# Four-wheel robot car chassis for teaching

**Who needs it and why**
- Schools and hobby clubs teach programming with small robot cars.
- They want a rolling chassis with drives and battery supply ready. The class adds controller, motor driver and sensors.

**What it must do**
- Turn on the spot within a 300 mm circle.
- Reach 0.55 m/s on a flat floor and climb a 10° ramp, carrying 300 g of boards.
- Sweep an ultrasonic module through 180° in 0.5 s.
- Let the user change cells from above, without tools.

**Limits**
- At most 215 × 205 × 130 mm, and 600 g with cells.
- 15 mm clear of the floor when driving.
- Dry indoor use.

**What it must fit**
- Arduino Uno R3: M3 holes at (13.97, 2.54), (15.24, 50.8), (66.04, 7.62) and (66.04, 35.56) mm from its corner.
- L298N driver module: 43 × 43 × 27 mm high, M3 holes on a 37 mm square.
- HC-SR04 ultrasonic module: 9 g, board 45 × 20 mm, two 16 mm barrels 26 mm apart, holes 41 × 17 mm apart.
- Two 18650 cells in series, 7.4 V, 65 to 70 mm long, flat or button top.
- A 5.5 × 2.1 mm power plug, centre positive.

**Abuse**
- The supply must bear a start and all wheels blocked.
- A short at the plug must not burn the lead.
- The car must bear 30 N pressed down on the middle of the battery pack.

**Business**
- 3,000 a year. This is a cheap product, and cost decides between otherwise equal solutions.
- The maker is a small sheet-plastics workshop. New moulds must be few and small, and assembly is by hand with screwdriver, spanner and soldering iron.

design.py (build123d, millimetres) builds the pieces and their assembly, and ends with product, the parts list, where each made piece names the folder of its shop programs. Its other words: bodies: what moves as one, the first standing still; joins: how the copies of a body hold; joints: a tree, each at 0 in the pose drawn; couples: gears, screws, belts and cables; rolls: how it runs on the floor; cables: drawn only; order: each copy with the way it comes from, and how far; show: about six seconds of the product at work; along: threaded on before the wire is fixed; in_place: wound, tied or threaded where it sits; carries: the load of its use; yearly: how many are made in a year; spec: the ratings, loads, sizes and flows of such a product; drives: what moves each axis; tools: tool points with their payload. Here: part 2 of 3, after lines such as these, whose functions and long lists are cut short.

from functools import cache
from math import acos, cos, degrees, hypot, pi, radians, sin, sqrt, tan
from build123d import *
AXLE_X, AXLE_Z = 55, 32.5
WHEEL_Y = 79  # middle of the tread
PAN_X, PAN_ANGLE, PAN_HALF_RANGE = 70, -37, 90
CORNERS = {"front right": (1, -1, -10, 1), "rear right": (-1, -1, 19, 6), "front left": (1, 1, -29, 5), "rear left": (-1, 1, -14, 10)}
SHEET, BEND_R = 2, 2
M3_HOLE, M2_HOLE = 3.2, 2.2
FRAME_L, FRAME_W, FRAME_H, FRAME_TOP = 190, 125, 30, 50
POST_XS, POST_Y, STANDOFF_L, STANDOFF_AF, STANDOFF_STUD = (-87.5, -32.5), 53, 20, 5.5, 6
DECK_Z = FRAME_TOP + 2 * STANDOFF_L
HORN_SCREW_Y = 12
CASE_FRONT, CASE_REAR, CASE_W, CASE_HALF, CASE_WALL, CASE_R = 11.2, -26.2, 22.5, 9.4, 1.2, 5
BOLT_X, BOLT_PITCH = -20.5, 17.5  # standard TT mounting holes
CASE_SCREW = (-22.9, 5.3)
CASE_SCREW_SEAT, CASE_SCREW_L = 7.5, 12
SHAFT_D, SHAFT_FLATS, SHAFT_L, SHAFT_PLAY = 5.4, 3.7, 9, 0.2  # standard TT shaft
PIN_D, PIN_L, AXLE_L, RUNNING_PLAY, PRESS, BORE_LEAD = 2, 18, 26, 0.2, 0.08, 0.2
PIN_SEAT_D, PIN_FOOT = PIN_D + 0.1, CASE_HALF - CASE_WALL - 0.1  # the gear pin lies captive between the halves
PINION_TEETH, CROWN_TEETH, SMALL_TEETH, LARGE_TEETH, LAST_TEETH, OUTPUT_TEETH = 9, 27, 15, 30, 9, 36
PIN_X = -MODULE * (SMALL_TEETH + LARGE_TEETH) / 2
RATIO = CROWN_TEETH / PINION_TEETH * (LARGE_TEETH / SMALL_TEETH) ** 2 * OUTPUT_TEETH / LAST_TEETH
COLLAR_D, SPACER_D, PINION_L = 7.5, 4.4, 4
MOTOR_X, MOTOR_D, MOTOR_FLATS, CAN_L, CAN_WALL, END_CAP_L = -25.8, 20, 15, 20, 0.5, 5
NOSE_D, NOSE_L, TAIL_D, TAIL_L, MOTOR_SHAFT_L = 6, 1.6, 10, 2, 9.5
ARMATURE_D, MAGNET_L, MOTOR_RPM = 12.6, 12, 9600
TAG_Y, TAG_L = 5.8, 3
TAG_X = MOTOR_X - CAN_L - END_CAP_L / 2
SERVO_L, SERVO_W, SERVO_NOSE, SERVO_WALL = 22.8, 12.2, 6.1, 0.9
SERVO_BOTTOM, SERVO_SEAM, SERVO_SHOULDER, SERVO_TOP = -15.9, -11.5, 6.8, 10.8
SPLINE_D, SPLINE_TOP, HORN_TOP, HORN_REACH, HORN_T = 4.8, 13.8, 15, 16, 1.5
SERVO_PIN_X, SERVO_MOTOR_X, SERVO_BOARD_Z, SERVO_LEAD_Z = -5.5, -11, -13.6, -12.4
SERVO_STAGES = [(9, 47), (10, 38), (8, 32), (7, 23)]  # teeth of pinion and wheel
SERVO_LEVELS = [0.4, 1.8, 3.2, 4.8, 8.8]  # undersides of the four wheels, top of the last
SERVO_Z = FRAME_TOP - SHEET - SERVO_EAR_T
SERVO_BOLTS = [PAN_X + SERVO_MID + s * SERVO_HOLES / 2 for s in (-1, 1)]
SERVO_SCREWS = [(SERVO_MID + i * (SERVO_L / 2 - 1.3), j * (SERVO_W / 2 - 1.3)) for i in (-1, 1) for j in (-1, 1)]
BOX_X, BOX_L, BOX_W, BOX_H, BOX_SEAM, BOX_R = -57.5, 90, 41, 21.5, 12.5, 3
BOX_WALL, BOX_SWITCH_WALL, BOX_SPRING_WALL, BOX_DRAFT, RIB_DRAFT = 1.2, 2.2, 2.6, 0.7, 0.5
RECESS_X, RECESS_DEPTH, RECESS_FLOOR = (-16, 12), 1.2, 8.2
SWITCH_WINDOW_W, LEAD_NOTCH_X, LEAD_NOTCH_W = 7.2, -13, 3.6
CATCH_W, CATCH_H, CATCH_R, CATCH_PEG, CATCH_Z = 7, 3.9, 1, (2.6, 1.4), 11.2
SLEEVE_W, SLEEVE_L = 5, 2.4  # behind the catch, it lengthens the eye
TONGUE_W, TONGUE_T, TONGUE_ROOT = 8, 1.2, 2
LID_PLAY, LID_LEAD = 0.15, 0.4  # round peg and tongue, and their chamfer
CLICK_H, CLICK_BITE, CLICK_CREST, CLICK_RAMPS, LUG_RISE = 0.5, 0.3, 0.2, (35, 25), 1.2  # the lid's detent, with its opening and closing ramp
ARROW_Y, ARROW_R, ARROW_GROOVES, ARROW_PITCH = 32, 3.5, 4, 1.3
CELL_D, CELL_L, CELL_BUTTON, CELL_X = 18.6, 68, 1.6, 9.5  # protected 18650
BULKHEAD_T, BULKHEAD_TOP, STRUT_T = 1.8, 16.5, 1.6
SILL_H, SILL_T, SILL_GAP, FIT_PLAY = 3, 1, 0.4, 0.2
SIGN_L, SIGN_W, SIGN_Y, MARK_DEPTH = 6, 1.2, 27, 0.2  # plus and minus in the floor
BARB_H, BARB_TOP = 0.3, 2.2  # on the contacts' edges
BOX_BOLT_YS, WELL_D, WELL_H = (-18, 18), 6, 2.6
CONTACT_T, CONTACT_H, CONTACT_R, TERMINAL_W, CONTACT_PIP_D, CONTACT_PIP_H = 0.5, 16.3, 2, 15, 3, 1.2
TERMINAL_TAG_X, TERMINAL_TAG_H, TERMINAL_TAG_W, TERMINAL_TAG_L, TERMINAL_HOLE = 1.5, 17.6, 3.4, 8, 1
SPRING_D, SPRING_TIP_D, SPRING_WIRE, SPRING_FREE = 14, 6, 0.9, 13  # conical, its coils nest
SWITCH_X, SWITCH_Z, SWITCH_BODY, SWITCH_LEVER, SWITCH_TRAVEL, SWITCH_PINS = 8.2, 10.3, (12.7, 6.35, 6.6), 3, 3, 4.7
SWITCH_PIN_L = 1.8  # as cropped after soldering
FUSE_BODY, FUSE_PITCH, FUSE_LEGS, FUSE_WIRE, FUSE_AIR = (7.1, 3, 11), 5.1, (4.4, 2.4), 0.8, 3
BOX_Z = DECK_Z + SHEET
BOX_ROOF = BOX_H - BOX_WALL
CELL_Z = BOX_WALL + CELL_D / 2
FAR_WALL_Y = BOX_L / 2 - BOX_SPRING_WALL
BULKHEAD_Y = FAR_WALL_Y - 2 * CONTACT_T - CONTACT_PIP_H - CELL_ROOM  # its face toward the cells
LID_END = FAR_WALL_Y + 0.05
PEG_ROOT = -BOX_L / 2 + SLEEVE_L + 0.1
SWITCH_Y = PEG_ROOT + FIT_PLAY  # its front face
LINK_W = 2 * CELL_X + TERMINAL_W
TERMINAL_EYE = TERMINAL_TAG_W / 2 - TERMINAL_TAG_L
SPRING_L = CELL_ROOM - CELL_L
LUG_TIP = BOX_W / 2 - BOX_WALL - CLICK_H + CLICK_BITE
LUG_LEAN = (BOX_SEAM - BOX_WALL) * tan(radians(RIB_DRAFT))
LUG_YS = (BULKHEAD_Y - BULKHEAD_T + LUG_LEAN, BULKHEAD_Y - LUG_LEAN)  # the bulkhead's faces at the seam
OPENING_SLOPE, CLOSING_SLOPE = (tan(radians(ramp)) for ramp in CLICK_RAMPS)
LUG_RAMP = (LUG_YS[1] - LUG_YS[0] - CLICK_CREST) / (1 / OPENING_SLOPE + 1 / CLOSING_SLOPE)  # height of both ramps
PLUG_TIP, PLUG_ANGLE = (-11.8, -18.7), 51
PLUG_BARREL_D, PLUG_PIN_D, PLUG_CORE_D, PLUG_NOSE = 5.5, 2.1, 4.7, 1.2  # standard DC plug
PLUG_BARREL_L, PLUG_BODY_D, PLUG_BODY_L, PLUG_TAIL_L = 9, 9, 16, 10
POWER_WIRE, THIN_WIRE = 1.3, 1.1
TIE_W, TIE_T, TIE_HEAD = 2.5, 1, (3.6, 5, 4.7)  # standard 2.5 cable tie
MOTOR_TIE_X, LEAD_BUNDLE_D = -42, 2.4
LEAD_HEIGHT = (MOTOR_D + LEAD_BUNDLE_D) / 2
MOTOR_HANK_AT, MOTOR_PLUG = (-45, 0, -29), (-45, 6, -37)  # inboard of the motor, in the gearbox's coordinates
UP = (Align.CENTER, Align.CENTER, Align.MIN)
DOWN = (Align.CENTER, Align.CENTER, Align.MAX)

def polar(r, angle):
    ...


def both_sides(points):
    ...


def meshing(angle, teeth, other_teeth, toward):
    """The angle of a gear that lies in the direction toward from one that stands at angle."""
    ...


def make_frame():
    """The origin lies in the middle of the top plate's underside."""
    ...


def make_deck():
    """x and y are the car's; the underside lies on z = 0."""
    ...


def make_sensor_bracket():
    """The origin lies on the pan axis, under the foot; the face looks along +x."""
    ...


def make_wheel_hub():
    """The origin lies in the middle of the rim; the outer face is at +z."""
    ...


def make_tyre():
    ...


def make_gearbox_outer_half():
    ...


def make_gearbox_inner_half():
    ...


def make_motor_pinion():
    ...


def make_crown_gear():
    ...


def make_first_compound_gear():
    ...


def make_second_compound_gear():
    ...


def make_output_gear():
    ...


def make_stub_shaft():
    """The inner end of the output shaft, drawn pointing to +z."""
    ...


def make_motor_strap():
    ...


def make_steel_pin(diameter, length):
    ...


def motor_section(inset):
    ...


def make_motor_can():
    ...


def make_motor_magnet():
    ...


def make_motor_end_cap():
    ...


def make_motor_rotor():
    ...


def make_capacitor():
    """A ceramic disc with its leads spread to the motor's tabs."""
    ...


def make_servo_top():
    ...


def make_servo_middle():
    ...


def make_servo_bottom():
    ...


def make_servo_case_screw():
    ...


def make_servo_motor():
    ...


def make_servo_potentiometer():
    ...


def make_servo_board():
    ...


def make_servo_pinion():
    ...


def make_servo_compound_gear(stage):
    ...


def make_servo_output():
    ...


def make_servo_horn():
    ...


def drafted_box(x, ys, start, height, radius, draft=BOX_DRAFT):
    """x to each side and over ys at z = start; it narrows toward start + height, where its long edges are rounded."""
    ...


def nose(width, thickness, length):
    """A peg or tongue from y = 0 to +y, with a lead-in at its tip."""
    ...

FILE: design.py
def make_battery_tray():
    near, lean = -BOX_L / 2, (BOX_SEAM - BOX_WALL) * tan(radians(BOX_DRAFT))
    inner, (back, front) = BOX_W / 2 - BOX_WALL, LUG_YS
    width, depth, height = SWITCH_BODY
    peg_w, peg_t = CATCH_PEG
    with BuildPart() as bulkhead:
        add(drafted_box(inner + 0.3, (BULKHEAD_Y - BULKHEAD_T, BULKHEAD_Y), BOX_WALL, BOX_SEAM - BOX_WALL, 0, RIB_DRAFT))
        add(drafted_box(LINK_W / 2, LUG_YS, BOX_SEAM, BULKHEAD_TOP - BOX_SEAM, 0, RIB_DRAFT))
        with BuildSketch(Plane.XY.offset(BOX_SEAM)):  # its ends are the lugs behind which the lid's ridges click
            right = [(LUG_TIP - LUG_RAMP, back), (LUG_TIP, back + LUG_RAMP / CLOSING_SLOPE), (LUG_TIP, front - LUG_RAMP / OPENING_SLOPE), (LUG_TIP - LUG_RAMP, front)]
            Polygon(*right, *[(-x, y) for x, y in right[::-1]], align=None)
        extrude(amount=LUG_RISE, taper=RIB_DRAFT)
        with BuildSketch(Plane.XY.offset(BOX_WALL)):  # a strut takes the springs' load to the end wall, and carries the peg
            foot, shoulder = PEG_ROOT - BOX_SWITCH_WALL / 2, PEG_ROOT + BOX_WALL + LUG_LEAN
            Polygon((-peg_w / 2 - 0.2, foot), (STRUT_T, foot), (STRUT_T, back + 0.5), (0, back + 0.5), (0, shoulder), (-peg_w / 2 - 0.2, shoulder), align=None)
        extrude(amount=BOX_SEAM - BOX_WALL, taper=RIB_DRAFT)
    with BuildPart() as sills:  # they hold the contacts by their corners, clear of the cells' ends
        for y, way in ((BULKHEAD_Y, 1), (FAR_WALL_Y, -1)):
            with Locations((0, y + way * (CONTACT_T + SILL_T - 0.5) / 2, BOX_WALL)):
                Box(2 * inner, CONTACT_T + SILL_T + 0.5, SILL_H, align=UP)
        with BuildSketch(Plane.XZ):
            with Locations((-CELL_X, CELL_Z), (CELL_X, CELL_Z)):
                Circle(CELL_D / 2 + SILL_GAP)
        extrude(amount=BOX_L / 2, both=True, mode=Mode.SUBTRACT)
    with BuildPart() as wells:  # they saddle the cells and keep them off the bolts' heads
        with Locations(*[(0, y, BOX_WALL) for y in BOX_BOLT_YS]):
            Cylinder(WELL_D / 2 + BOX_WALL, WELL_H, align=UP)
            Cylinder(WELL_D / 2, WELL_H, align=UP, mode=Mode.SUBTRACT)
        with BuildSketch(Plane.XZ):
            with Locations((-CELL_X, CELL_Z), (CELL_X, CELL_Z)):
                Circle(CELL_D / 2 + 0.15)
        extrude(amount=BOX_L / 2, both=True, mode=Mode.SUBTRACT)
    with BuildPart() as tray:
        add(drafted_box(BOX_W / 2, (near, -near), BOX_SEAM, -BOX_SEAM, BOX_R))
        add(drafted_box(inner, (near + BOX_SWITCH_WALL, FAR_WALL_Y + lean), BOX_SEAM, BOX_WALL - BOX_SEAM, BOX_R - BOX_WALL), mode=Mode.SUBTRACT)
        add(drafted_box(BOX_W / 2, (FAR_WALL_Y + lean, -near), BOX_SEAM, BOX_H - BOX_SEAM, BOX_R))  # the far wall rises to the lid's top
        with Locations((0, FAR_WALL_Y, BOX_ROOF - TONGUE_T / 2)):  # slot for the lid's tongue
            Box(TONGUE_W + 2 * FIT_PLAY, 4 * BOX_SPRING_WALL, TONGUE_T + 2 * LID_PLAY, mode=Mode.SUBTRACT)
        add(bulkhead.part)
        add(sills.part)
        for x, y, way, length in ((-CELL_X, BULKHEAD_Y, 1, TERMINAL_W), (CELL_X, BULKHEAD_Y, 1, TERMINAL_W), (0, FAR_WALL_Y, -1, LINK_W)):  # grooves for the contacts
            with Locations((x, y + way * (CONTACT_T + FIT_PLAY / 2) / 2, BOX_WALL)):
                Box(length + FIT_PLAY, CONTACT_T + FIT_PLAY / 2, SILL_H, align=UP, mode=Mode.SUBTRACT)
        ledge = SWITCH_Z - height / 2  # pocket for the switch
        with BuildSketch(Plane.XY.offset(BOX_WALL)):
            with Locations((SWITCH_X, near + BOX_WALL)):
                Rectangle(width + 2.6, back + 0.5 - near - BOX_WALL, align=(Align.CENTER, Align.MIN))
        extrude(amount=ledge + 2 - BOX_WALL, taper=BOX_DRAFT)
        with Locations((SWITCH_X, SWITCH_Y + depth / 2, ledge)):
            Box(width + FIT_PLAY, depth + FIT_PLAY, height, align=UP, mode=Mode.SUBTRACT)
        with BuildSketch(Plane.XY.offset(ledge + 2)):  # cored out under the switch and its pins
            with Locations((SWITCH_X, SWITCH_Y)):
                Rectangle(width - 1.6, back - 0.2 - SWITCH_Y, align=(Align.CENTER, Align.MIN))
        extrude(amount=ledge + 2 - BOX_WALL, dir=(0, 0, -1), taper=BOX_DRAFT, mode=Mode.SUBTRACT)
        with BuildSketch(Plane.XY.offset(BOX_SEAM)):  # recess under the lid's edge
            with Locations((sum(RECESS_X) / 2, near)):
                Rectangle(RECESS_X[1] - RECESS_X[0], 2 * RECESS_DEPTH)
        extrude(amount=BOX_SEAM - RECESS_FLOOR, dir=(0, 0, -1), taper=BOX_DRAFT, mode=Mode.SUBTRACT)
        with BuildSketch(Plane.XZ.offset(-near)):
            with Locations((SWITCH_X, BOX_SEAM)):
                Trapezoid(SWITCH_WINDOW_W, BOX_SEAM - RECESS_FLOOR, 88, rotation=180, align=(Align.CENTER, Align.MIN))
            with Locations((LEAD_NOTCH_X, BOX_SEAM - LEAD_NOTCH_W / 2 - 0.4)):
                Circle(LEAD_NOTCH_W / 2)
                Rectangle(LEAD_NOTCH_W, LEAD_NOTCH_W, align=(Align.CENTER, Align.MIN))
        extrude(amount=near - SWITCH_Y, mode=Mode.SUBTRACT)
        with Locations((0, PEG_ROOT, RECESS_FLOOR)):  # notch for the catch's sleeve
            Box(SLEEVE_W + 2 * FIT_PLAY, BOX_L, BOX_SEAM, align=(Align.CENTER, Align.MAX, Align.MIN), mode=Mode.SUBTRACT)
        add(nose(peg_w, peg_t, SLEEVE_L).moved(Location((0, PEG_ROOT, CATCH_Z), 180)))
        add(wells.part)
        with Locations(*[(0, y, BOX_WALL) for y in BOX_BOLT_YS]):
            Hole(M3_HOLE / 2, BOX_WALL)
        with BuildSketch(Plane.XY.offset(BOX_WALL)):  # which way the cells go in: plus toward a pip, minus toward a spring
            with GridLocations(2 * CELL_X, 2 * SIGN_Y, 2, 2):
                Rectangle(SIGN_L, SIGN_W)
            with Locations((-CELL_X, -SIGN_Y), (CELL_X, SIGN_Y)):
                Rectangle(SIGN_W, SIGN_L)
        extrude(amount=-MARK_DEPTH, mode=Mode.SUBTRACT)
    return tray.part


def make_battery_lid():
    near, inner = -BOX_L / 2, BOX_W / 2 - BOX_WALL
    peg_w, peg_t = CATCH_PEG
    with BuildPart() as lid:
        add(drafted_box(BOX_W / 2, (near, LID_END), BOX_SEAM, BOX_H - BOX_SEAM, BOX_R))
        add(drafted_box(inner, (near + BOX_WALL, LID_END + 1), BOX_SEAM, BOX_ROOF - BOX_SEAM, BOX_R - BOX_WALL), mode=Mode.SUBTRACT)
        with Locations((0, near, BOX_SEAM)):  # catch, whose eye slides over the tray's peg
            Box(CATCH_W, RECESS_DEPTH - LID_PLAY, CATCH_H, align=(Align.CENTER, Align.MIN, Align.MAX))
        fillet(lid.edges().filter_by(Axis.Y).group_by(Axis.Z)[0], CATCH_R)
        with BuildSketch(Plane.XY.offset(BOX_SEAM - CATCH_H)):  # its sleeve, which runs up to the roof
            with Locations((0, near + BOX_WALL / 2)):
                Rectangle(SLEEVE_W - 0.1, SLEEVE_L - BOX_WALL / 2, align=(Align.CENTER, Align.MIN))
        extrude(amount=BOX_ROOF - BOX_SEAM + CATCH_H, taper=-RIB_DRAFT)
        with Locations((0, near, CATCH_Z)):
            Box(peg_w + 2 * LID_PLAY, 3 * SLEEVE_L, peg_t + 2 * LID_PLAY, mode=Mode.SUBTRACT)
        tongue_l = BOX_L / 2 - LID_PLAY - LID_END + TONGUE_ROOT  # through the whole far wall
        add(nose(TONGUE_W, TONGUE_T, tongue_l).moved(Pos(0, LID_END - TONGUE_ROOT, BOX_ROOF - TONGUE_T / 2)))
        with BuildSketch(Plane.XY.offset(BOX_SEAM)):  # ridges: once peg and tongue are in, they spread the skirts and click behind the tray's lugs
            crest, rise = LUG_YS[1] + (CLICK_BITE - LUG_RAMP) / OPENING_SLOPE + 0.03, CLICK_H + 0.1
            tip = inner - CLICK_H
            ridge = [(tip, crest), (tip + rise, crest - rise / OPENING_SLOPE), (tip + rise, crest + CLICK_CREST + rise / CLOSING_SLOPE), (tip, crest + CLICK_CREST)]
            for s in (-1, 1):
                Polygon(*[(s * x, y) for x, y in ridge[::s]], align=None)
        extrude(amount=BOX_ROOF - BOX_SEAM, taper=-RIB_DRAFT)
        with BuildSketch(Plane.XY.offset(BOX_ROOF)):  # rib that keeps the switch in its pocket
            with Locations((SWITCH_X - SWITCH_PINS / 2, near + BOX_WALL / 2)):
                Rectangle(BOX_WALL, SWITCH_Y + SWITCH_BODY[1] / 2 - near, align=(Align.CENTER, Align.MIN))
        extrude(amount=BOX_ROOF - SWITCH_Z - SWITCH_BODY[2] / 2 - FIT_PLAY, dir=(0, 0, -1), taper=BOX_DRAFT)
        with BuildSketch(Plane.XY.offset(BOX_H)):  # ribbed thumb grip, pointing the way that the lid opens
            with Locations((0, ARROW_Y)):
                RegularPolygon(ARROW_R, 3, rotation=-90)
            with Locations((0, ARROW_Y - ARROW_R / 4)):
                with GridLocations(0, ARROW_PITCH, 1, ARROW_GROOVES - 1):
                    Rectangle(2 * ARROW_R, ARROW_PITCH / 3, mode=Mode.SUBTRACT)
        extrude(amount=-MARK_DEPTH, mode=Mode.SUBTRACT)
    return lid.part


def barbed_edge(width):
    """The right edge of a contact from its foot up: the barb bites into the end of its groove."""
    return [(width / 2, 0), (width / 2, BARB_TOP - 1.5), (width / 2 + BARB_H, BARB_TOP), (width / 2, BARB_TOP + 0.1)]


def contact_plate(width, pips):
    """Lies flat, its lower edge on y = 0. Embossed pips stand on the cells' axes, proud of the sills, and reach a flat top."""
    r, h = CONTACT_PIP_D / 2, CONTACT_PIP_H
    with BuildPart() as contact:
        with BuildSketch() as plate:
            right = barbed_edge(width) + [(width / 2, CONTACT_H)]
            Polygon(*right, *[(-x, y) for x, y in right[::-1]], align=None)
            fillet(plate.vertices().group_by(Axis.Y)[-1], CONTACT_R)
        extrude(amount=CONTACT_T)
        for z, mode in ((CONTACT_T, Mode.ADD), (0, Mode.SUBTRACT)):
            with Locations(*[(x, CELL_D / 2, z) for x in pips]):
                Cone(r + h, r, h, align=UP, mode=mode)
    return contact.part


def make_terminal():
    """Serves both poles. It lies flat like the link plate, and its tag is bent back, over the bulkhead.."""
    with BuildPart() as terminal:
        add(contact_plate(TERMINAL_W, [0]))
        with BuildSketch(Plane.YZ.offset(-TERMINAL_TAG_X)):
            with Locations((0, -TERMINAL_TAG_L)):
                RectangleRounded(2 * (TERMINAL_TAG_H + CONTACT_T), 2 * (TERMINAL_TAG_L + CONTACT_T), 2 * CONTACT_T)
                RectangleRounded(2 * TERMINAL_TAG_H, 2 * TERMINAL_TAG_L, CONTACT_T, mode=Mode.SUBTRACT)
            with Locations((CONTACT_H, -TERMINAL_TAG_L)):
                Rectangle(CELL_D, CELL_D, align=(Align.MIN, Align.MIN), mode=Mode.INTERSECT)
        extrude(amount=TERMINAL_TAG_W / 2, both=True)
        with Locations(Location((-TERMINAL_TAG_X, TERMINAL_TAG_H, TERMINAL_EYE), (90, 0, 0))):
            Cylinder(TERMINAL_HOLE / 2, 4 * CONTACT_T, mode=Mode.SUBTRACT)
    return terminal.part


def make_link_plate():
    """Joins the two cells in series.."""
    return contact_plate(LINK_W, [-CELL_X, CELL_X])


def make_contact_spring():
    foot, tip, wire = SPRING_D / 2, SPRING_TIP_D / 2, SPRING_WIRE
    with BuildPart() as spring:
        with BuildSketch(Plane.XZ):
            Polygon((foot - wire, 0), (foot, 0), (foot, wire / 2), (tip, SPRING_L), (tip - wire, SPRING_L), (tip - wire, SPRING_L - wire / 2), align=None)
        revolve(axis=Axis.Z)
    return spring.part


def make_cell():
    with BuildPart() as cell:
        Cylinder(CELL_D / 2, CELL_L - CELL_BUTTON, align=UP)
        chamfer(cell.edges().filter_by(GeomType.CIRCLE), 0.45)
        Cylinder(3.3, CELL_L, align=UP)
    return cell.part


def make_switch_body():
    """Its front lies on y = 0, its pins point to +y."""
    with BuildPart() as body:
        Box(*SWITCH_BODY, align=(Align.CENTER, Align.MIN, Align.CENTER))
        Box(SWITCH_LEVER + SWITCH_TRAVEL + 0.1, 3, SWITCH_LEVER + 0.2, mode=Mode.SUBTRACT)
        with Locations((0, SWITCH_BODY[1] + SWITCH_PIN_L / 2, 0)):
            with GridLocations(SWITCH_PINS, 0, 3, 1):
                Box(1.2, SWITCH_PIN_L, 0.5)
    return body.part


def make_switch_lever():
    with BuildPart() as lever:
        with Locations((0, 1.45, 0)):
            Box(SWITCH_LEVER, 4, SWITCH_LEVER, align=(Align.CENTER, Align.MAX, Align.CENTER))
        with Locations(*[(x, -2.55, 0) for x in (-0.6, 0.6)]):
            Box(0.4, 0.6, SWITCH_LEVER, mode=Mode.SUBTRACT)
    return lever.part


def make_fuse():
    """A resettable fuse, legs up. It hangs by the longer one in the plus terminal's eye, with air all round it."""
    with BuildPart() as fuse:
        Box(*FUSE_BODY, align=DOWN)
        fillet(fuse.edges().filter_by(Axis.Y), 2)
        for side, length in zip((-1, 1), FUSE_LEGS):
            with Locations((side * FUSE_PITCH / 2, 0, -2)):
                Cylinder(FUSE_WIRE / 2, length + 2, align=UP)
    return fuse.part


# ---------------------------------------------------------------- plugs, ties and fasteners

def make_plug_barrel():
    with BuildPart() as barrel:
        with BuildSketch(Plane.XY.offset(-PLUG_BARREL_L)):
            Circle(PLUG_BARREL_D / 2)
            Circle(PLUG_CORE_D / 2, mode=Mode.SUBTRACT)
        extrude(amount=PLUG_BARREL_L - PLUG_NOSE)
    return barrel.part


def make_plug_body():
    """Grip and insulator; the tip lies on z = 0, the lead leaves to -z."""
    r, neck = PLUG_BODY_D / 2, -PLUG_BARREL_L - PLUG_BODY_L
    with BuildPart() as body:
        with BuildSketch(Plane.XZ):
            Polygon((0, neck - PLUG_TAIL_L), (r - 1.9, neck - PLUG_TAIL_L), (r - 0.5, neck), (r, neck + 3), (r, -PLUG_BARREL_L - 0.4), (r - 0.4, -PLUG_BARREL_L), (0, -PLUG_BARREL_L), align=None)
            with Locations(*[(r, -PLUG_BARREL_L - 4 - 1.1 * k) for k in range(4)]):  # grip rings
                Rectangle(0.6, 0.45, mode=Mode.SUBTRACT)
            with Locations(*[(r - 0.5 - 0.3 * k, neck - 2.3 * k) for k in range(4)]):  # bend relief
                Rectangle(2, 0.9, mode=Mode.SUBTRACT)
        revolve(axis=Axis.Z)
        Cylinder(PLUG_CORE_D / 2, PLUG_BARREL_L, align=DOWN)
        Cylinder(PLUG_BARREL_D / 2, PLUG_NOSE, align=DOWN)
        fillet(body.edges().sort_by(Axis.Z)[-1], 0.7)
        Hole(PLUG_PIN_D / 2, PLUG_BARREL_L - 0.5)
    return body.part


def make_crimp_plug(ways, thickness, length):
    """Housing of 2.54 pitch with a key; its leads enter on z = 0."""
    with BuildPart() as plug:
        Box(2.54 * ways + 0.3, thickness, length, align=UP)
        with Locations((1.27 * (ways - 1), thickness / 2, length)):
            Box(0.8, 1.2, 0.6 * length, align=DOWN)
        with Locations((0, 0, length)):
            with GridLocations(2.54, 0, ways, 1):
                Box(1, 1, length / 2, align=DOWN, mode=Mode.SUBTRACT)
    return plug.part


def make_twist_tie():
    """Two turns round a hank that runs along z, and the twisted end."""
    with BuildPart() as tie:
        with BuildSketch(Plane.XZ):
            with Locations((4.3, -0.95), (4.3, 0.95)):
                SlotOverall(2.2, 1, rotation=90)
        revolve(axis=Axis.Z)
        with Locations((6, 0, 0.9)):
            Box(3.6, 1, 1.8)
    return tie.part


def make_hank_tie():
    """A twist tie through two slots of the frame, round the servo lead's hank. The sheet's top lies on z = 0, the twisted end above it."""
    width, height = 15.6, 5.8
    with BuildPart() as tie:
        with BuildSketch(Plane.YZ):
            with Locations((0, -height / 2)):
                RectangleRounded(width + 2 * TIE_T, height + 2 * TIE_T, 1 + TIE_T)
                RectangleRounded(width, height, 1, mode=Mode.SUBTRACT)
        extrude(amount=1.1, both=True)
        with Locations((0, 0, TIE_T / 2)):
            Box(1.8, 1, 4, align=UP)
    return tie.part


def cable_tie(bundle, head_at):
    """Drawn closed round the bundle, with its tail cut off; head_at lies on the bundle, its x pointing outward."""
    with BuildPart() as tie:
        extrude(offset(bundle, TIE_T, mode=Mode.PRIVATE), TIE_W / 2, both=True)
        with Locations(head_at):
            Box(*TIE_HEAD, align=(Align.MIN, Align.CENTER, Align.CENTER))
        extrude(bundle, TIE_HEAD[2], both=True, mode=Mode.SUBTRACT)
    return tie.part


def make_motor_tie():
    """The leads pass once between it and the can, at +y: it takes their pull off the tabs, and stays on.."""
    lean = degrees(acos((MOTOR_D - LEAD_BUNDLE_D) / (MOTOR_D + LEAD_BUNDLE_D)))
    low, high = Vector(*polar(MOTOR_D / 2, 90 - lean)), Vector(*polar(LEAD_BUNDLE_D / 2, 90 - lean)) + Vector(0, LEAD_HEIGHT)
    with BuildSketch() as bundle:
        add(motor_section(0))
        with Locations((0, LEAD_HEIGHT)):
            Circle(LEAD_BUNDLE_D / 2)
        Polygon((low.X, low.Y), (high.X, high.Y), (-high.X, high.Y), (-low.X, low.Y), align=None)
    return cable_tie(bundle.sketch, Location((low + high) / 2, 90 - lean))


def make_lead_stop():
    """Bears on the inside of the box, and takes the power lead's pull.."""
    with BuildSketch() as bundle:
        Circle(POWER_WIRE)
    return cable_tie(bundle.sketch, Location((0, POWER_WIRE - 0.1, 0), 90))


def make_pan_screw(diameter, length, head_d, head_h, pointed=False):
    with BuildPart() as screw:
        with BuildSketch(Plane.XZ):
            r, tip = diameter / 2, diameter * (0.8 if pointed else 0.12)
            with BuildLine():
                Polyline((0.28 * head_d, head_h), (0, head_h), (0, -length), (r * (0.2 if pointed else 0.76), -length), (r, tip - length), (r, 0), (head_d / 2, 0), (head_d / 2, 0.4 * head_h))
                TangentArc((head_d / 2, 0.4 * head_h), (0.28 * head_d, head_h), tangent=(-0.1, 1))
            make_face()
        revolve(axis=Axis.Z)
        for plane in (Plane.XZ, Plane.YZ):  # cross recess
            with BuildSketch(plane):
                Polygon((-0.1 * head_d, 0.35 * head_h), (0.1 * head_d, 0.35 * head_h), (0.27 * head_d, head_h), (-0.27 * head_d, head_h), align=None)
            extrude(amount=0.06 * head_d, both=True, mode=Mode.SUBTRACT)
    return screw.part


def hexagon(across_flats, height):
    with BuildPart() as bar:
        Cylinder(0.59 * across_flats, height, align=UP)
        chamfer(bar.edges().filter_by(GeomType.CIRCLE), 0.08 * across_flats)
        with BuildSketch():
            RegularPolygon(across_flats / 2, 6, major_radius=False)
        extrude(amount=height, mode=Mode.INTERSECT)
    return bar.part


def make_nut(diameter, across_flats, height):
    with BuildPart() as nut:
        add(hexagon(across_flats, height))
        Hole(diameter / 2)
    return nut.part


def make_square_nut(diameter, across_flats, height):
    """Its corners meet the servo's wall, which keeps it from turning while the bolt is driven from above."""
    with BuildPart() as nut:
        Box(across_flats, across_flats, height, align=UP)
        Hole(diameter / 2)
    return nut.part


def make_lock_nut(diameter, across_flats, height, overall):
    with BuildPart() as nut:
        add(hexagon(across_flats, height))
        with Locations((0, 0, height)):
            Cone(0.475 * across_flats, 0.4 * across_flats, overall - height, align=UP)
        Hole(diameter / 2)
    return nut.part


def make_upper_standoff():
    with BuildPart() as standoff:
        add(hexagon(STANDOFF_AF, STANDOFF_L))
        Cylinder(1.5, STANDOFF_STUD, align=DOWN)
        chamfer(standoff.edges().group_by(Axis.Z)[0], 0.3)
        with Locations((0, 0, STANDOFF_L)):
            Hole(1.5, STANDOFF_STUD)
    return standoff.part


# ---------------------------------------------------------------- places

def drive_place(end, side):
    return Plane((end * AXLE_X, side * (FRAME_W / 2 - SHEET - CASE_HALF), AXLE_Z), x_dir=(end, 0, 0), z_dir=(0, side, 0)).location


def gear_angles(output):
    """Output gear, second and first compound gear, crown gear and pinion, all in mesh."""
    second = meshing(output, OUTPUT_TEETH, LAST_TEETH, 180)
    first = meshing(second, LARGE_TEETH, SMALL_TEETH, 0)
    crown = meshing(first, LARGE_TEETH, SMALL_TEETH, 180)
    return output, second, first, crown, -crown * CROWN_TEETH / PINION_TEETH


def servo_angles():
    """Pinion, the three compound gears and the output, all in mesh."""
    angles = [PAN_ANGLE]
    for (pinion, wheel), toward in zip(SERVO_STAGES[::-1], (180, 0, 180, 180)):
        angles.insert(0, meshing(angles[0], wheel, pinion, toward))
    return angles


def spot(place, x=0, y=0, z=0):
    return [round(v, 3) for v in (place * Pos(x, y, z)).position]


def way(place, x=0, y=0, z=0):
    return [round(b - a, 3) for a, b in zip(spot(place), spot(place, x, y, z))]


DRIVES = [drive_place(end, side) for end, side, _, _ in CORNERS.values()]
TRAINS = [(place, gear_angles(corner[2])) for place, corner in zip(DRIVES, CORNERS.values())]
FLIP = Rot(180, 0, 0)
MOTOR = Pos(MOTOR_X, 0, 0) * Rot(0, 90, 0)
HUB_Z = WHEEL_Y - FRAME_W / 2 + SHEET + CASE_HALF
POSTS = both_sides([(x, POST_Y) for x in POST_XS])
BOLTS = [place * Pos(x, y, 0) for place in DRIVES for x, y in both_sides([(BOLT_X, BOLT_PITCH / 2)])]
SERVO = Pos(PAN_X, 0, SERVO_Z)
SERVO_AXES = [Pos(x, 0, 0) * Rot(0, 0, angle) for x, angle in zip((SERVO_MOTOR_X, SERVO_PIN_X, 0, SERVO_PIN_X, 0), servo_angles())]
PAN = SERVO * SERVO_AXES[-1]
BOX = Pos(BOX_X, 0, BOX_Z)
ALONG_Y, AGAINST_Y = Rot(-90, 0, 0), Rot(90, 0, 0)
NEAR_CONTACT, FAR_CONTACT = BULKHEAD_Y + CONTACT_T, FAR_WALL_Y - CONTACT_T
SPRINGS = [BOX * Pos(CELL_X, NEAR_CONTACT, CELL_Z) * ALONG_Y, BOX * Pos(-CELL_X, FAR_CONTACT, CELL_Z) * AGAINST_Y]
TERMINALS = [BOX * Pos(x, BULKHEAD_Y, BOX_WALL) * Rot(0, 0, 180) * AGAINST_Y for x in (CELL_X, -CELL_X)]  # minus, plus
SWITCH = BOX * Pos(SWITCH_X, SWITCH_Y, SWITCH_Z)
PLUG = Pos(*PLUG_TIP, BOX_Z + PLUG_BODY_D / 2) * Rot(0, 0, PLUG_ANGLE) * Rot(0, 90, 0)
POWER_TIE = Pos(-41.5, -54, BOX_Z + 4.8) * Rot(0, 0, 15) * Rot(0, 90, 0) * Rot(0, 0, -75)
SERVO_TIE = Pos(86, 16.6, FRAME_TOP)  # over the strip between two of the frame's slots
SERVO_PLUG = Pos(70, 25, 43.5) * Rot(0, -90, 0)
FUSE = BOX * Pos(TERMINAL_TAG_X - CELL_X + FUSE_PITCH / 2, BULKHEAD_Y + TERMINAL_EYE, BOX_WALL + FUSE_AIR + FUSE_BODY[2])
NOTCH_Z, NOTCH_Y = BOX_SEAM - LEAD_NOTCH_W / 2 - 0.4, -BOX_L / 2
LEAD_STOP = BOX * Pos(LEAD_NOTCH_X, NOTCH_Y + BOX_SWITCH_WALL + TIE_HEAD[2] / 2 + 0.3, NOTCH_Z) * ALONG_Y

if __name__ == "__main__":
    outer_half, inner_half, strap = make_gearbox_outer_half(), make_gearbox_inner_half(), make_motor_strap()
    pinion, crown_gear, first_gear, second_gear = make_motor_pinion(), make_crown_gear(), make_first_compound_gear(), make_second_compound_gear()
    output_gear, stub_shaft, gear_pin, axle = make_output_gear(), make_stub_shaft(), make_steel_pin(PIN_D, PIN_L), make_steel_pin(PIN_D, AXLE_L)
    can, magnet, end_cap, rotor, capacitor = make_motor_can(), make_motor_magnet(), make_motor_end_cap(), make_motor_rotor(), make_capacitor()
    hub, tyre, motor_plug, motor_tie = make_wheel_hub(), make_tyre(), make_crimp_plug(2, 4, 8), make_motor_tie()
    post_screw, motor_bolt, box_bolt = (make_pan_screw(3, length, 5.6, 2.4) for length in (6, 30, 10))
    servo_bolt, m3_nut, m2_nut = make_pan_screw(2, 10, 4, 1.6), make_lock_nut(3, 5.5, 2.4, 4), make_square_nut(2, 4, 1.2)
    case_screw, bracket_screw = make_pan_screw(2, CASE_SCREW_L, 3.8, 1.66, True), make_pan_screw(1.7, 5, 3.2, 1.41, True)
    lower_standoff, upper_standoff = make_nut(3, STANDOFF_AF, STANDOFF_L), make_upper_standoff()
    terminal, spring, cell, twist_tie, servo_case_screw = make_terminal(), make_contact_spring(), make_cell(), make_twist_tie(), make_servo_case_screw()
    assembly = Compound(children=[
        Pos(0, 0, FRAME_TOP - SHEET) * make_frame(),  # Frame-1
        Pos(0, 0, DECK_Z) * make_deck(),  # Deck-1
        *[Pos(x, y, FRAME_TOP) * lower_standoff for x, y in POSTS],  # Lower standoff
        *[Pos(x, y, FRAME_TOP + STANDOFF_L) * upper_standoff for x, y in POSTS],  # Upper standoff
        *[Pos(x, y, FRAME_TOP - SHEET) * FLIP * post_screw for x, y in POSTS],  # Post screw
        *[Pos(x, y, BOX_Z) * post_screw for x, y in POSTS],  # Post screw
        *[place * outer_half for place in DRIVES],  # Gearbox outer half
        *[place * FLIP * inner_half for place in DRIVES],  # Gearbox inner half
        *[place * Pos(x, y, CASE_SCREW_SEAT) * case_screw for place in DRIVES for x, y in both_sides([CASE_SCREW])],  # Gearbox screw
        *[place * Pos(PIN_X, 0, -PIN_FOOT) * gear_pin for place in DRIVES],  # Gear pin
        *[place * Pos(0, 0, -AXLE_L / 2) * axle for place in DRIVES],  # Axle
        *[place * Rot(0, 0, a[0]) * output_gear for place, a in TRAINS],  # Output gear
        *[place * Rot(0, 0, a[0]) * FLIP * stub_shaft for place, a in TRAINS],  # Stub shaft
        *[place * Pos(PIN_X, 0, 0) * Rot(0, 0, a[1]) * second_gear for place, a in TRAINS],  # Second compound gear
        *[place * Rot(0, 0, a[2]) * first_gear for place, a in TRAINS],  # First compound gear
        *[place * Pos(PIN_X, 0, 0) * Rot(0, 0, a[3]) * crown_gear for place, a in TRAINS],  # Crown gear
        *[place * MOTOR * Pos(0, 0, MOTOR_SHAFT_L - PINION_L) * Rot(0, 0, a[4]) * pinion for place, a in TRAINS],  # Motor pinion
        *[place * MOTOR * rotor for place in DRIVES],  # Motor rotor
        *[place * MOTOR * can for place in DRIVES],  # Motor can
        *[place * MOTOR * Rot(0, 0, turn) * magnet for place in DRIVES for turn in (0, 180)],  # Motor magnet
        *[place * MOTOR * end_cap for place in DRIVES],  # Motor end cap
        *[place * strap for place in DRIVES],  # Motor strap
        *[place * Pos(TAG_X, 0, -MOTOR_FLATS / 2 - TAG_L + 0.4) * capacitor for place in DRIVES],  # Suppression capacitor
        *[place * Pos(*MOTOR_PLUG) * FLIP * Rot(0, 0, -90) * motor_plug for place in DRIVES],  # Motor plug
        *[place * Pos(MOTOR_TIE_X, 0, 0) * Rot(0, 90, 0) * FLIP * motor_tie for place in DRIVES],  # Motor tie
        *[place * Pos(0, 0, CASE_HALF + SHEET) * motor_bolt for place in BOLTS],  # Motor bolt
        *[place * Pos(0, 0, -CASE_HALF) * FLIP * m3_nut for place in BOLTS],  # M3 nut
        *[place * Pos(0, 0, HUB_Z) * Rot(0, 0, a[0]) * hub for place, a in TRAINS],  # Wheel hub
        *[Pos(end * AXLE_X, side * WHEEL_Y, AXLE_Z) * AGAINST_Y * Rot(0, 0, tread) * tyre for end, side, _, tread in CORNERS.values()],  # Tyre
        SERVO * make_servo_top(),  # Servo top-1
        SERVO * make_servo_middle(),  # Servo middle-1
        SERVO * make_servo_bottom(),  # Servo bottom-1
        *[SERVO * Pos(x, y, SERVO_BOTTOM) * servo_case_screw for x, y in SERVO_SCREWS],  # Servo case screw
        SERVO * Pos(SERVO_MOTOR_X, 0, 0) * make_servo_motor(),  # Servo motor-1
        SERVO * make_servo_potentiometer(),  # Servo potentiometer-1
        SERVO * make_servo_board(),  # Servo board-1
        SERVO * Pos(SERVO_PIN_X, 0, -SERVO_WALL) * make_steel_pin(1, SERVO_TOP),  # Servo gear pin-1
        SERVO * SERVO_AXES[0] * make_servo_pinion(),  # Servo pinion-1
        SERVO * SERVO_AXES[1] * make_servo_compound_gear(0),  # Servo first gear-1
        SERVO * SERVO_AXES[2] * make_servo_compound_gear(1),  # Servo second gear-1
        SERVO * SERVO_AXES[3] * make_servo_compound_gear(2),  # Servo third gear-1
        PAN * make_servo_output(),  # Servo output-1
        *[Pos(x, 0, FRAME_TOP) * servo_bolt for x in SERVO_BOLTS],  # Servo bolt
        *[Pos(x, 0, SERVO_Z) * FLIP * m2_nut for x in SERVO_BOLTS],  # M2 nut
        PAN * make_servo_horn(),  # Servo horn-1
        PAN * Pos(0, 0, HORN_TOP + SHEET) * make_pan_screw(2, 6, 4, 1.6),  # Horn screw-1
        PAN * Pos(0, 0, HORN_TOP) * make_sensor_bracket(),  # Sensor bracket-1
        *[PAN * Pos(0, y, HORN_TOP + SHEET) * bracket_screw for y in (-HORN_SCREW_Y, HORN_SCREW_Y)],  # Bracket screw
        SERVO_PLUG * make_crimp_plug(3, 2.6, 14),  # Servo plug-1
        BOX * make_battery_tray(),  # Battery tray-1
        BOX * make_battery_lid(),  # Battery lid-1
        *[place * terminal for place in TERMINALS],  # Terminal
        BOX * Pos(0, FAR_WALL_Y, BOX_WALL) * AGAINST_Y * make_link_plate(),  # Link plate-1
        *[place * spring for place in SPRINGS],  # Contact spring
        *[place * Pos(0, 0, SPRING_L) * cell for place in SPRINGS],  # Cell
        SWITCH * make_switch_body(),  # Switch body-1
        SWITCH * Pos(-SWITCH_TRAVEL / 2, 0, 0) * make_switch_lever(),  # Switch lever-1
        FUSE * make_fuse(),  # Fuse-1
        LEAD_STOP * make_lead_stop(),  # Lead stop-1
        *[BOX * Pos(0, y, BOX_WALL) * box_bolt for y in BOX_BOLT_YS],  # Box bolt
        *[Pos(BOX_X, y, DECK_Z) * FLIP * m3_nut for y in BOX_BOLT_YS],  # M3 nut
        PLUG * make_plug_body(),  # Power plug body-1
        PLUG * make_plug_barrel(),  # Power plug barrel-1
        SERVO_TIE * make_hank_tie(),  # Hank tie-1
        *[place * twist_tie for place in (POWER_TIE, *[drive * Pos(*MOTOR_HANK_AT) for drive in DRIVES])],  # Twist tie
    ])


# ---------------------------------------------------------------- product

def made(folder, material, finish, **more):
    return {"folder": folder, "material": material, "finish": finish, **more}


def bought(name, material, finish, grams, **more):
    return {"bought": name, "material": material, "finish": finish, "grams": grams, **more}


def thread(male, diameter, pitch, start, end):
    return {"male": male, "d": diameter, "pitch": pitch, "from": [0, 0, start], "to": [0, 0, end]}


def copies(name, *numbers):
    return [f"{name}-{n}" for n in numbers]


def put(names, source, travel=40):
    return {"put": [names] if isinstance(names, str) else names, "from": list(source), "travel": travel}


def cable(diameter, finish, points):
    """A lead on the frame that runs smoothly through the points."""
    points = [Vector(*p) for p in points]
    steps = [(b - a).normalized() for a, b in zip(points, points[1:])]
    ways = [(a + b).normalized() for a, b in zip(steps[:1] + steps, steps + steps[-1:])]
    return {"d": diameter, "finish": finish, "through": [["frame", [round(v, 2) for v in p], [round(v, 3) for v in w]] for p, w in zip(points, ways)]}


GREEN, YELLOW, WHITE, BLACK, BLUE = "#10a845 plastic", "#f7dc12 plastic", "white plastic", "black plastic", "#12309c plastic"
TT_MOTOR = "TT gear motor, plastic gearbox 48:1, brushed motor 130, double shaft, 6 V, 200 rpm, stall 0.078 N m at 1.3 A"
TT_WHEEL = "wheel 65 x 26 for a TT gear motor, five spokes, with its rubber tyre"
SERVO_9G = "hobby servo micro 9 g, 4.8 V, 180 deg, plastic gearbox 261:1, potentiometer, 0.18 N m"
SLIDE_SWITCH = "power slide switch SPDT 12.7 x 6.6, silver contacts, 6 A 28 V DC"  # the size and rating of C&K's 1101 series
DC_PLUG = "DC plug 5.5 x 2.1, 5 A, moulded on its twin lead"
ABOVE, BELOW = (0, 0, 1), (0, 0, -1)
SERVO_TRAIN = ["Servo pinion-1", "Servo first gear-1", "Servo second gear-1", "Servo third gear-1", "Servo output-1"]
SERVO_JOINTS = ["servo rotor", "servo first gear", "servo second gear", "servo third gear", "pan"]

SERVO_FIXED = ["Servo top-1", "Servo middle-1", "Servo bottom-1", "Servo motor-1", "Servo potentiometer-1", "Servo board-1", "Servo gear pin-1", *copies("Servo case screw", 1, 2, 3, 4)]

bodies = {"frame": ["Frame-1"], "switch": ["Switch lever-1"],
          "pan": ["Servo output-1", "Servo horn-1", "Horn screw-1", "Sensor bracket-1", *copies("Bracket screw", 1, 2)]}
joints = [{"name": "pan", "type": "hinge", "on": "frame", "moves": "pan", "at": spot(SERVO, z=SERVO_TOP), "axis": ABOVE, "range": [-PAN_HALF_RANGE - PAN_ANGLE, PAN_HALF_RANGE - PAN_ANGLE]},
          {"name": "switch", "type": "slide", "on": "frame", "moves": "switch", "at": spot(SWITCH), "axis": [1, 0, 0], "range": [0, SWITCH_TRAVEL], "holds_by": ["Switch lever-1", "Switch body-1"]}]
drives = [{"joint": "pan", "by": ["Servo top-1", "Servo output-1"], "rated": 0.06, "peak": 0.18, "speed": 500}]
joins = [["Terminal-1", "Battery tray-1", "press"], ["Terminal-2", "Battery tray-1", "press"], ["Link plate-1", "Battery tray-1", "press"],
         ["Contact spring-1", "Terminal-1", "solder"], ["Contact spring-2", "Link plate-1", "solder"], ["Battery lid-1", "Battery tray-1", "snap"],
         ["Fuse-1", "Terminal-2", "solder"],
         ["Hank tie-1", "Frame-1", "tie"],  # twisted tight round a strip of the sheet and the servo's lead
         ["Servo horn-1", "Servo output-1", "press"],  # a spline that goes on by hand, and is held by the horn's screw
         ["Power plug body-1", "Deck-1", "rests"]]
couples, drive_steps, wheel_steps, motor_leads = [], [], [], []
# A motor's leads, about 190 long, pass once under the tie on its can. The rest lies in a hank with a twist tie of its own until the driver is fitted
MOTOR_TIE_WAY = [(-48.5, -11.4, -4), (-45.5, -LEAD_HEIGHT, -0.5), (MOTOR_TIE_X, -LEAD_HEIGHT, 0), (MOTOR_TIE_X + TIE_W / 2, -LEAD_HEIGHT, 0), (-37.5, -12.3, 0),
                 (-33.5, -13, -4), (-33.5, -12, -10), (-37, -8, -16), (-41.5, -4, -23)]
MOTOR_HANK = [(1.3, -2, 0), (3.8, -2.4, -8), (0, -2.4, -13), (-3.8, -2.4, -8), (-1.3, -2, 0), (-3.8, -1.2, 8), (0, -0.4, 13), (3.8, 0.4, 8), (1.3, 0.3, 0), (3.8, 0, -8), (0, 0, -13),
              (-3.8, 0, -8), (-1.3, 0.3, 0), (-3.8, 1.6, 8), (0, 2.4, 13), (3.2, 2.6, 8), (0, 2, 0)]
GEAR_MOTOR_PARTS = ["Gearbox inner half", "Gearbox outer half", "Gear pin", "Axle", "Stub shaft", "Output gear", "Second compound gear", "First compound gear", "Crown gear",
                    "Motor pinion", "Motor rotor", "Motor can", "Motor end cap", "Motor strap"]

for k in range(3, -1, -1):
    pinion_teeth, wheel_teeth = SERVO_STAGES[k]
    bodies[SERVO_JOINTS[k]] = [SERVO_TRAIN[k]]
    joints.append({"name": SERVO_JOINTS[k], "type": "hinge", "on": "frame", "moves": SERVO_JOINTS[k], "at": spot(SERVO * SERVO_AXES[k], z=SERVO_LEVELS[k]), "axis": ABOVE})
    couples.append({"follows": SERVO_JOINTS[k], "drive": SERVO_JOINTS[k + 1], "ratio": -wheel_teeth / pinion_teeth, "between": SERVO_TRAIN[k:k + 2]})

for n, (place, (corner, (end, side, _, _))) in enumerate(zip(DRIVES, CORNERS.items()), 1):
    outward, inward, pair = (0, side, 0), (0, -side, 0), (2 * n - 1, 2 * n)
    train = [  # joint, its copies, a point of its axis, its axis, its ratio to the one before
        (f"{corner} wheel", ["Output gear", "Axle", "Stub shaft", "Wheel hub", "Tyre"], spot(place), (0, 1, 0), None),
        (f"{corner} second gear", ["Second compound gear"], spot(place, PIN_X), (0, 1, 0), -OUTPUT_TEETH / LAST_TEETH),
        (f"{corner} first gear", ["First compound gear"], spot(place), (0, 1, 0), -LARGE_TEETH / SMALL_TEETH),
        (f"{corner} crown gear", ["Crown gear"], spot(place, PIN_X), (0, 1, 0), -LARGE_TEETH / SMALL_TEETH),
        (f"{corner} rotor", ["Motor pinion", "Motor rotor"], spot(place, MOTOR_X), (end, 0, 0), -side * CROWN_TEETH / PINION_TEETH)]
    for before, (name, pieces, at, axis, ratio) in zip([None] + train, train):
        bodies[name] = [f"{piece}-{n}" for piece in pieces]
        joints.append({"name": name, "type": "hinge", "on": "frame", "moves": name, "at": at, "axis": axis})
        if before:
            couples.append({"follows": name, "drive": before[0], "ratio": ratio, "between": [bodies[name][0], bodies[before[0]][0]]})
    drives.append({"joint": f"{corner} wheel", "by": [f"Motor can-{n}", f"Motor rotor-{n}"], "rated": 0.02, "peak": 0.078, "speed": MOTOR_RPM / RATIO * 360 / 60})
    joins += [[f"{a}-{n}", f"{b}-{n}", how] for a, b, how in (
        ("Wheel hub", "Output gear", "press"), ("Suppression capacitor", "Motor end cap", "solder"),
        ("Motor tie", "Motor can", "tie"))]  # a ratchet tie, drawn tight round can and leads
    drive_steps += [
        {"group": f"{corner} gear motor", "steps": [
            {"put": [f"{part}-{n}" for part in GEAR_MOTOR_PARTS] + copies("Motor magnet", *pair) + copies("Gearbox screw", *pair)},
            put(f"Suppression capacitor-{n}", inward, 10), put(f"Motor plug-{n}", inward, 10), {"put": [f"Motor tie-{n}"], "in_place": "tied"}, put(f"Twist tie-{n + 1}", BELOW, 15)]},
        {"put": [f"@{corner} gear motor"], "path": [[0, -side * (SHAFT_L + 1), 0], [0, 0, -40]]},
        put(copies("Motor bolt", *pair), outward), {"put": copies("M3 nut", *pair), "path": [[0, -side * 12, 0], [0, 0, -45]]}]
    wheel_steps.append(put([f"Wheel hub-{n}", f"Tyre-{n}"], outward))
    # All four are wired alike, red from the tab at the gearbox's +y to the keyed side of the plug: red to red, the two wheels of a side turn the same way.
    for pole, finish, rise in ((1, "red plastic", [(0, 2.5, -12.3), (-0.5, -3, -12.6), (-1.5, -8.3, -10)]), (-1, BLACK, [(-0.5, -9.5, -9)])):
        shift = pole * THIN_WIRE / 2
        run = [(TAG_X, pole * TAG_Y, 0.3 - MOTOR_FLATS / 2 - TAG_L), *[(TAG_X + dx, y, z) for dx, y, z in rise], *[(x, y + shift, z) for x, y, z in MOTOR_TIE_WAY],
               *[Vector(MOTOR_HANK_AT) + (x, y + shift, z) for x, y, z in MOTOR_HANK], Vector(MOTOR_PLUG) + (0, pole * 1.27, 0)]
        motor_leads.append(cable(THIN_WIRE, finish, [spot(place, *p) for p in run]))

# The hank of the power lead, from the notch in the box to the plug.
POWER_HANK = [(-68.3, -49.3, 100.6), (-60, -51.8, 98.3), (-50, -54, 97.5), (-41.5, -54.5, 96), (-33, -56, 96.3), (-25.5, -55, 97), (-21.5, -51, 99.5), (-24.5, -47.5, 102.5),
              (-32, -49.5, 101.5), (-41.5, -53, 98.7), (-51, -58, 97), (-58.5, -59.5, 98), (-63, -56, 97.5), (-60, -51.7, 96), (-52, -52.5, 95), (-41.5, -56, 97.8),
              (-33, -56, 98.5), (-27, -55.5, 99), (-24, -51.5, 100), (-27.5, -47.8, 101), (-34, -48.8, 100), (-41.5, -52, 96.5), (-50, -58, 94.5), (-57, -63, 94), (-62.5, -63, 94),
              (-64.5, -58.5, 94), (-60.5, -55, 94), (-52, -55.3, 93.7), (-42, -54, 94.7), (-37.5, -50.3, 96.3)]
PIN_END = SWITCH_BODY[1] + SWITCH_PIN_L / 2
# The lever stands at off. Slid to +x, it joins the middle pin to the one on that side. Inside the box the leads lie on the bulkhead, away from the fuse.
power_leads = [cable(POWER_WIRE, "red plastic", [spot(FUSE, FUSE_PITCH / 2, 0, FUSE_LEGS[1]), spot(BOX, 0.8, -37.4, 17.2), spot(BOX, 4.8, -35.8, 15.6), spot(BOX, 7.6, -35, 13), spot(SWITCH, 0, PIN_END, 0.25)])]
for pole, inside in ((1, [spot(SWITCH, SWITCH_PINS, PIN_END, 0.25), *[spot(BOX, *p) for p in ((14.2, -34.8, 13.5), (14.4, -34.3, 16.6), (11.5, -33, 17.5), (3, -32.9, 17.4), (-9, -32.9, 17.4),
                                                                                            (-13, -34, 17.2), (-14, -34.8, 14), (-13.7, -36.8, 10.8))]]),
                     (-1, [spot(TERMINALS[0], -TERMINAL_TAG_X, TERMINAL_TAG_H, TERMINAL_EYE), *[spot(BOX, *p) for p in ((9, -36, 17.7), (4, -34.4, 17.6), (-8, -34.3, 17.5), (-11.6, -34.7, 16.2),
                                                                                                                      (-12.5, -35, 13.2), (-12.4, -36.9, 10.8))]])):
    shift = -pole * POWER_WIRE / 2
    power_leads.append(cable(POWER_WIRE, BLACK, [
        *inside, spot(LEAD_STOP, shift), spot(BOX, LEAD_NOTCH_X + shift, NOTCH_Y, NOTCH_Z),
        *[(x, y + shift / 2, z + shift) for x, y, z in POWER_HANK], spot(PLUG, -shift, 0, -PLUG_BARREL_L - PLUG_BODY_L - PLUG_TAIL_L)]))

# The hank of the servo's lead: a point of its middle wire, and the way across the three.
# It climbs from the servo, winds outward in three flat turns under the sheet, and ends in the plug beside them.
SERVO_HANK = [((80, 1, 33.3), (-0.5, 0.9, 0)), ((83, 4.2, 34.2), (-0.9, 0.4, 0.2)), ((83.8, 9, 36.3), (-0.85, -0.3, 0.45)), ((82, 14.5, 40.3), (-0.3, -0.7, 0.7)),
              ((78.5, 18.6, 44.6), (0.35, -0.45, 0.85)),
              *[((81 + (k % 6 > 0) * (-5, 5)[k // 6 % 2] + x, 16.3 + y, 46), (0, 0, 1)) for k in range(1, 37) for x, y in [polar(3 + 1.4 * k / 12, 90 + 30 * k)]],
              ((77.5, 24.1, 45.8), (0, 0, 1.1)), ((74, 24.7, 44.8), (0, 0, 1.7))]
servo_leads = [cable(THIN_WIRE, finish, [
    spot(SERVO, SERVO_NOSE - 3, k * THIN_WIRE, SERVO_LEAD_Z), spot(SERVO, SERVO_NOSE, k * THIN_WIRE, SERVO_LEAD_Z),
    *[Vector(*p) + Vector(*across) * k * THIN_WIRE for p, across in SERVO_HANK], spot(SERVO_PLUG, k * 2.54)])
    for k, finish in ((-1, "#f0b428 plastic"), (0, "#c0392b plastic"), (1, "#3a2a20 plastic"))]

product = {
    "name": "Four-wheel skid-steer robot car chassis",
    "yearly": 3000,
    "pieces": {
        "Frame": made("frame", "acrylic", GREEN),
        "Deck": made("deck", "acrylic", GREEN),
        "Sensor bracket": made("sensor_bracket", "acrylic", GREEN),
        # The stock box for two 18650 cells bears 2 A, less than these drives take: the box is made here, round a bought switch, fuse and springs.
        "Battery tray": made("battery_tray", "ABS", BLACK),
        "Battery lid": made("battery_lid", "ABS", BLACK),
        "Terminal": made("terminal", "brass C260", "nickel"),
        "Link plate": made("link_plate", "brass C260", "nickel"),
        "Contact spring": bought(f"conical battery spring, nickel-plated phosphor bronze, wire {SPRING_WIRE}, {SPRING_D} to {SPRING_TIP_D} across, free length {SPRING_FREE}, 1 N/mm, solid 1.8",
                                 "phosphor bronze", "nickel", 0.9),
        "Wheel hub": bought(TT_WHEEL, "ABS", YELLOW, 11.2),
        "Tyre": bought(TT_WHEEL, "rubber NR", "black rubber", 23.3),
        "Gearbox outer half": bought(TT_MOTOR, "ABS", YELLOW, 3.15),
        "Gearbox inner half": bought(TT_MOTOR, "ABS", YELLOW, 3.3),
        "Gearbox screw": bought(TT_MOTOR, "steel", "zinc steel", 0.35),
        "Motor pinion": bought(TT_MOTOR, "acetal", WHITE, 0.09),
        "Crown gear": bought(TT_MOTOR, "nylon", WHITE, 0.5),
        "First compound gear": bought(TT_MOTOR, "acetal", WHITE, 0.75),
        "Second compound gear": bought(TT_MOTOR, "nylon", WHITE, 0.33),
        "Output gear": bought(TT_MOTOR, "acetal", WHITE, 1),
        "Stub shaft": bought(TT_MOTOR, "acetal", WHITE, 0.38),
        "Motor strap": bought(TT_MOTOR, "PET", "clear", 0.5, flexible=True),
        "Gear pin": bought(TT_MOTOR, "steel", "steel", 0.44),
        "Axle": bought(TT_MOTOR, "steel", "steel", 0.64),
        "Motor can": bought(TT_MOTOR, "steel", "zinc steel", 5.2),
        "Motor magnet": bought(TT_MOTOR, "ferrite", "dark grey paint", 2),
        "Motor end cap": bought(TT_MOTOR, "nylon", WHITE, 1.2),
        "Motor rotor": bought(TT_MOTOR, "steel", "copper", 6.5),
        "Suppression capacitor": bought("ceramic disc capacitor 100 nF 50 V", "ceramic", "#c8862a paint", 0.1),
        "Motor plug": bought("keyed crimp plug, 2 ways, 2.54 pitch, 3 A", "nylon", WHITE, 0.3),
        "Servo top": bought(SERVO_9G, "PC", BLUE, 1.1),
        "Servo middle": bought(SERVO_9G, "PC", BLUE, 1),
        "Servo bottom": bought(SERVO_9G, "PC", BLUE, 0.5),
        "Servo case screw": bought(SERVO_9G, "steel", "steel", 0.1),
        "Servo motor": bought(SERVO_9G, "steel", "zinc steel", 3.7),
        "Servo potentiometer": bought(SERVO_9G, "nylon", "#8fd06a plastic", 0.6),
        "Servo board": bought(SERVO_9G, "FR4", "#146b3a plastic", 0.4),
        "Servo gear pin": bought(SERVO_9G, "steel", "steel", 0.07),
        "Servo pinion": bought(SERVO_9G, "acetal", WHITE, 0.03),
        "Servo first gear": bought(SERVO_9G, "acetal", WHITE, 0.1),
        "Servo second gear": bought(SERVO_9G, "acetal", WHITE, 0.1),
        "Servo third gear": bought(SERVO_9G, "acetal", WHITE, 0.12),
        "Servo output": bought(SERVO_9G, "acetal", WHITE, 0.5, threads=[thread(False, 2, 0.4, SPLINE_TOP, SPLINE_TOP - 4)]),
        "Servo horn": bought("double-arm horn for a 9 g servo", "nylon", WHITE, 0.4),
        "Servo plug": bought("keyed crimp plug, 3 ways, 2.54 pitch, 3 A", "nylon", BLACK, 0.5),
        "Cell": bought("protected lithium cell 18650, button top, 3.7 V 2.6 Ah, cuts off at 7 A, 2.5 V and 4.25 V", "steel", "#2f6fd0 plastic", 46),
        "Fuse": bought("resettable PTC fuse, radial, 16 V, holds 3 A, trips at 5.1 A", "epoxy", "#d8a020 paint", 0.4),
        "Switch body": bought(SLIDE_SWITCH, "steel", "blackened steel", 1.2),
        "Switch lever": bought(SLIDE_SWITCH, "acetal", BLACK, 0.05),
        "Power plug body": bought(DC_PLUG, "PVC", BLACK, 2.2),
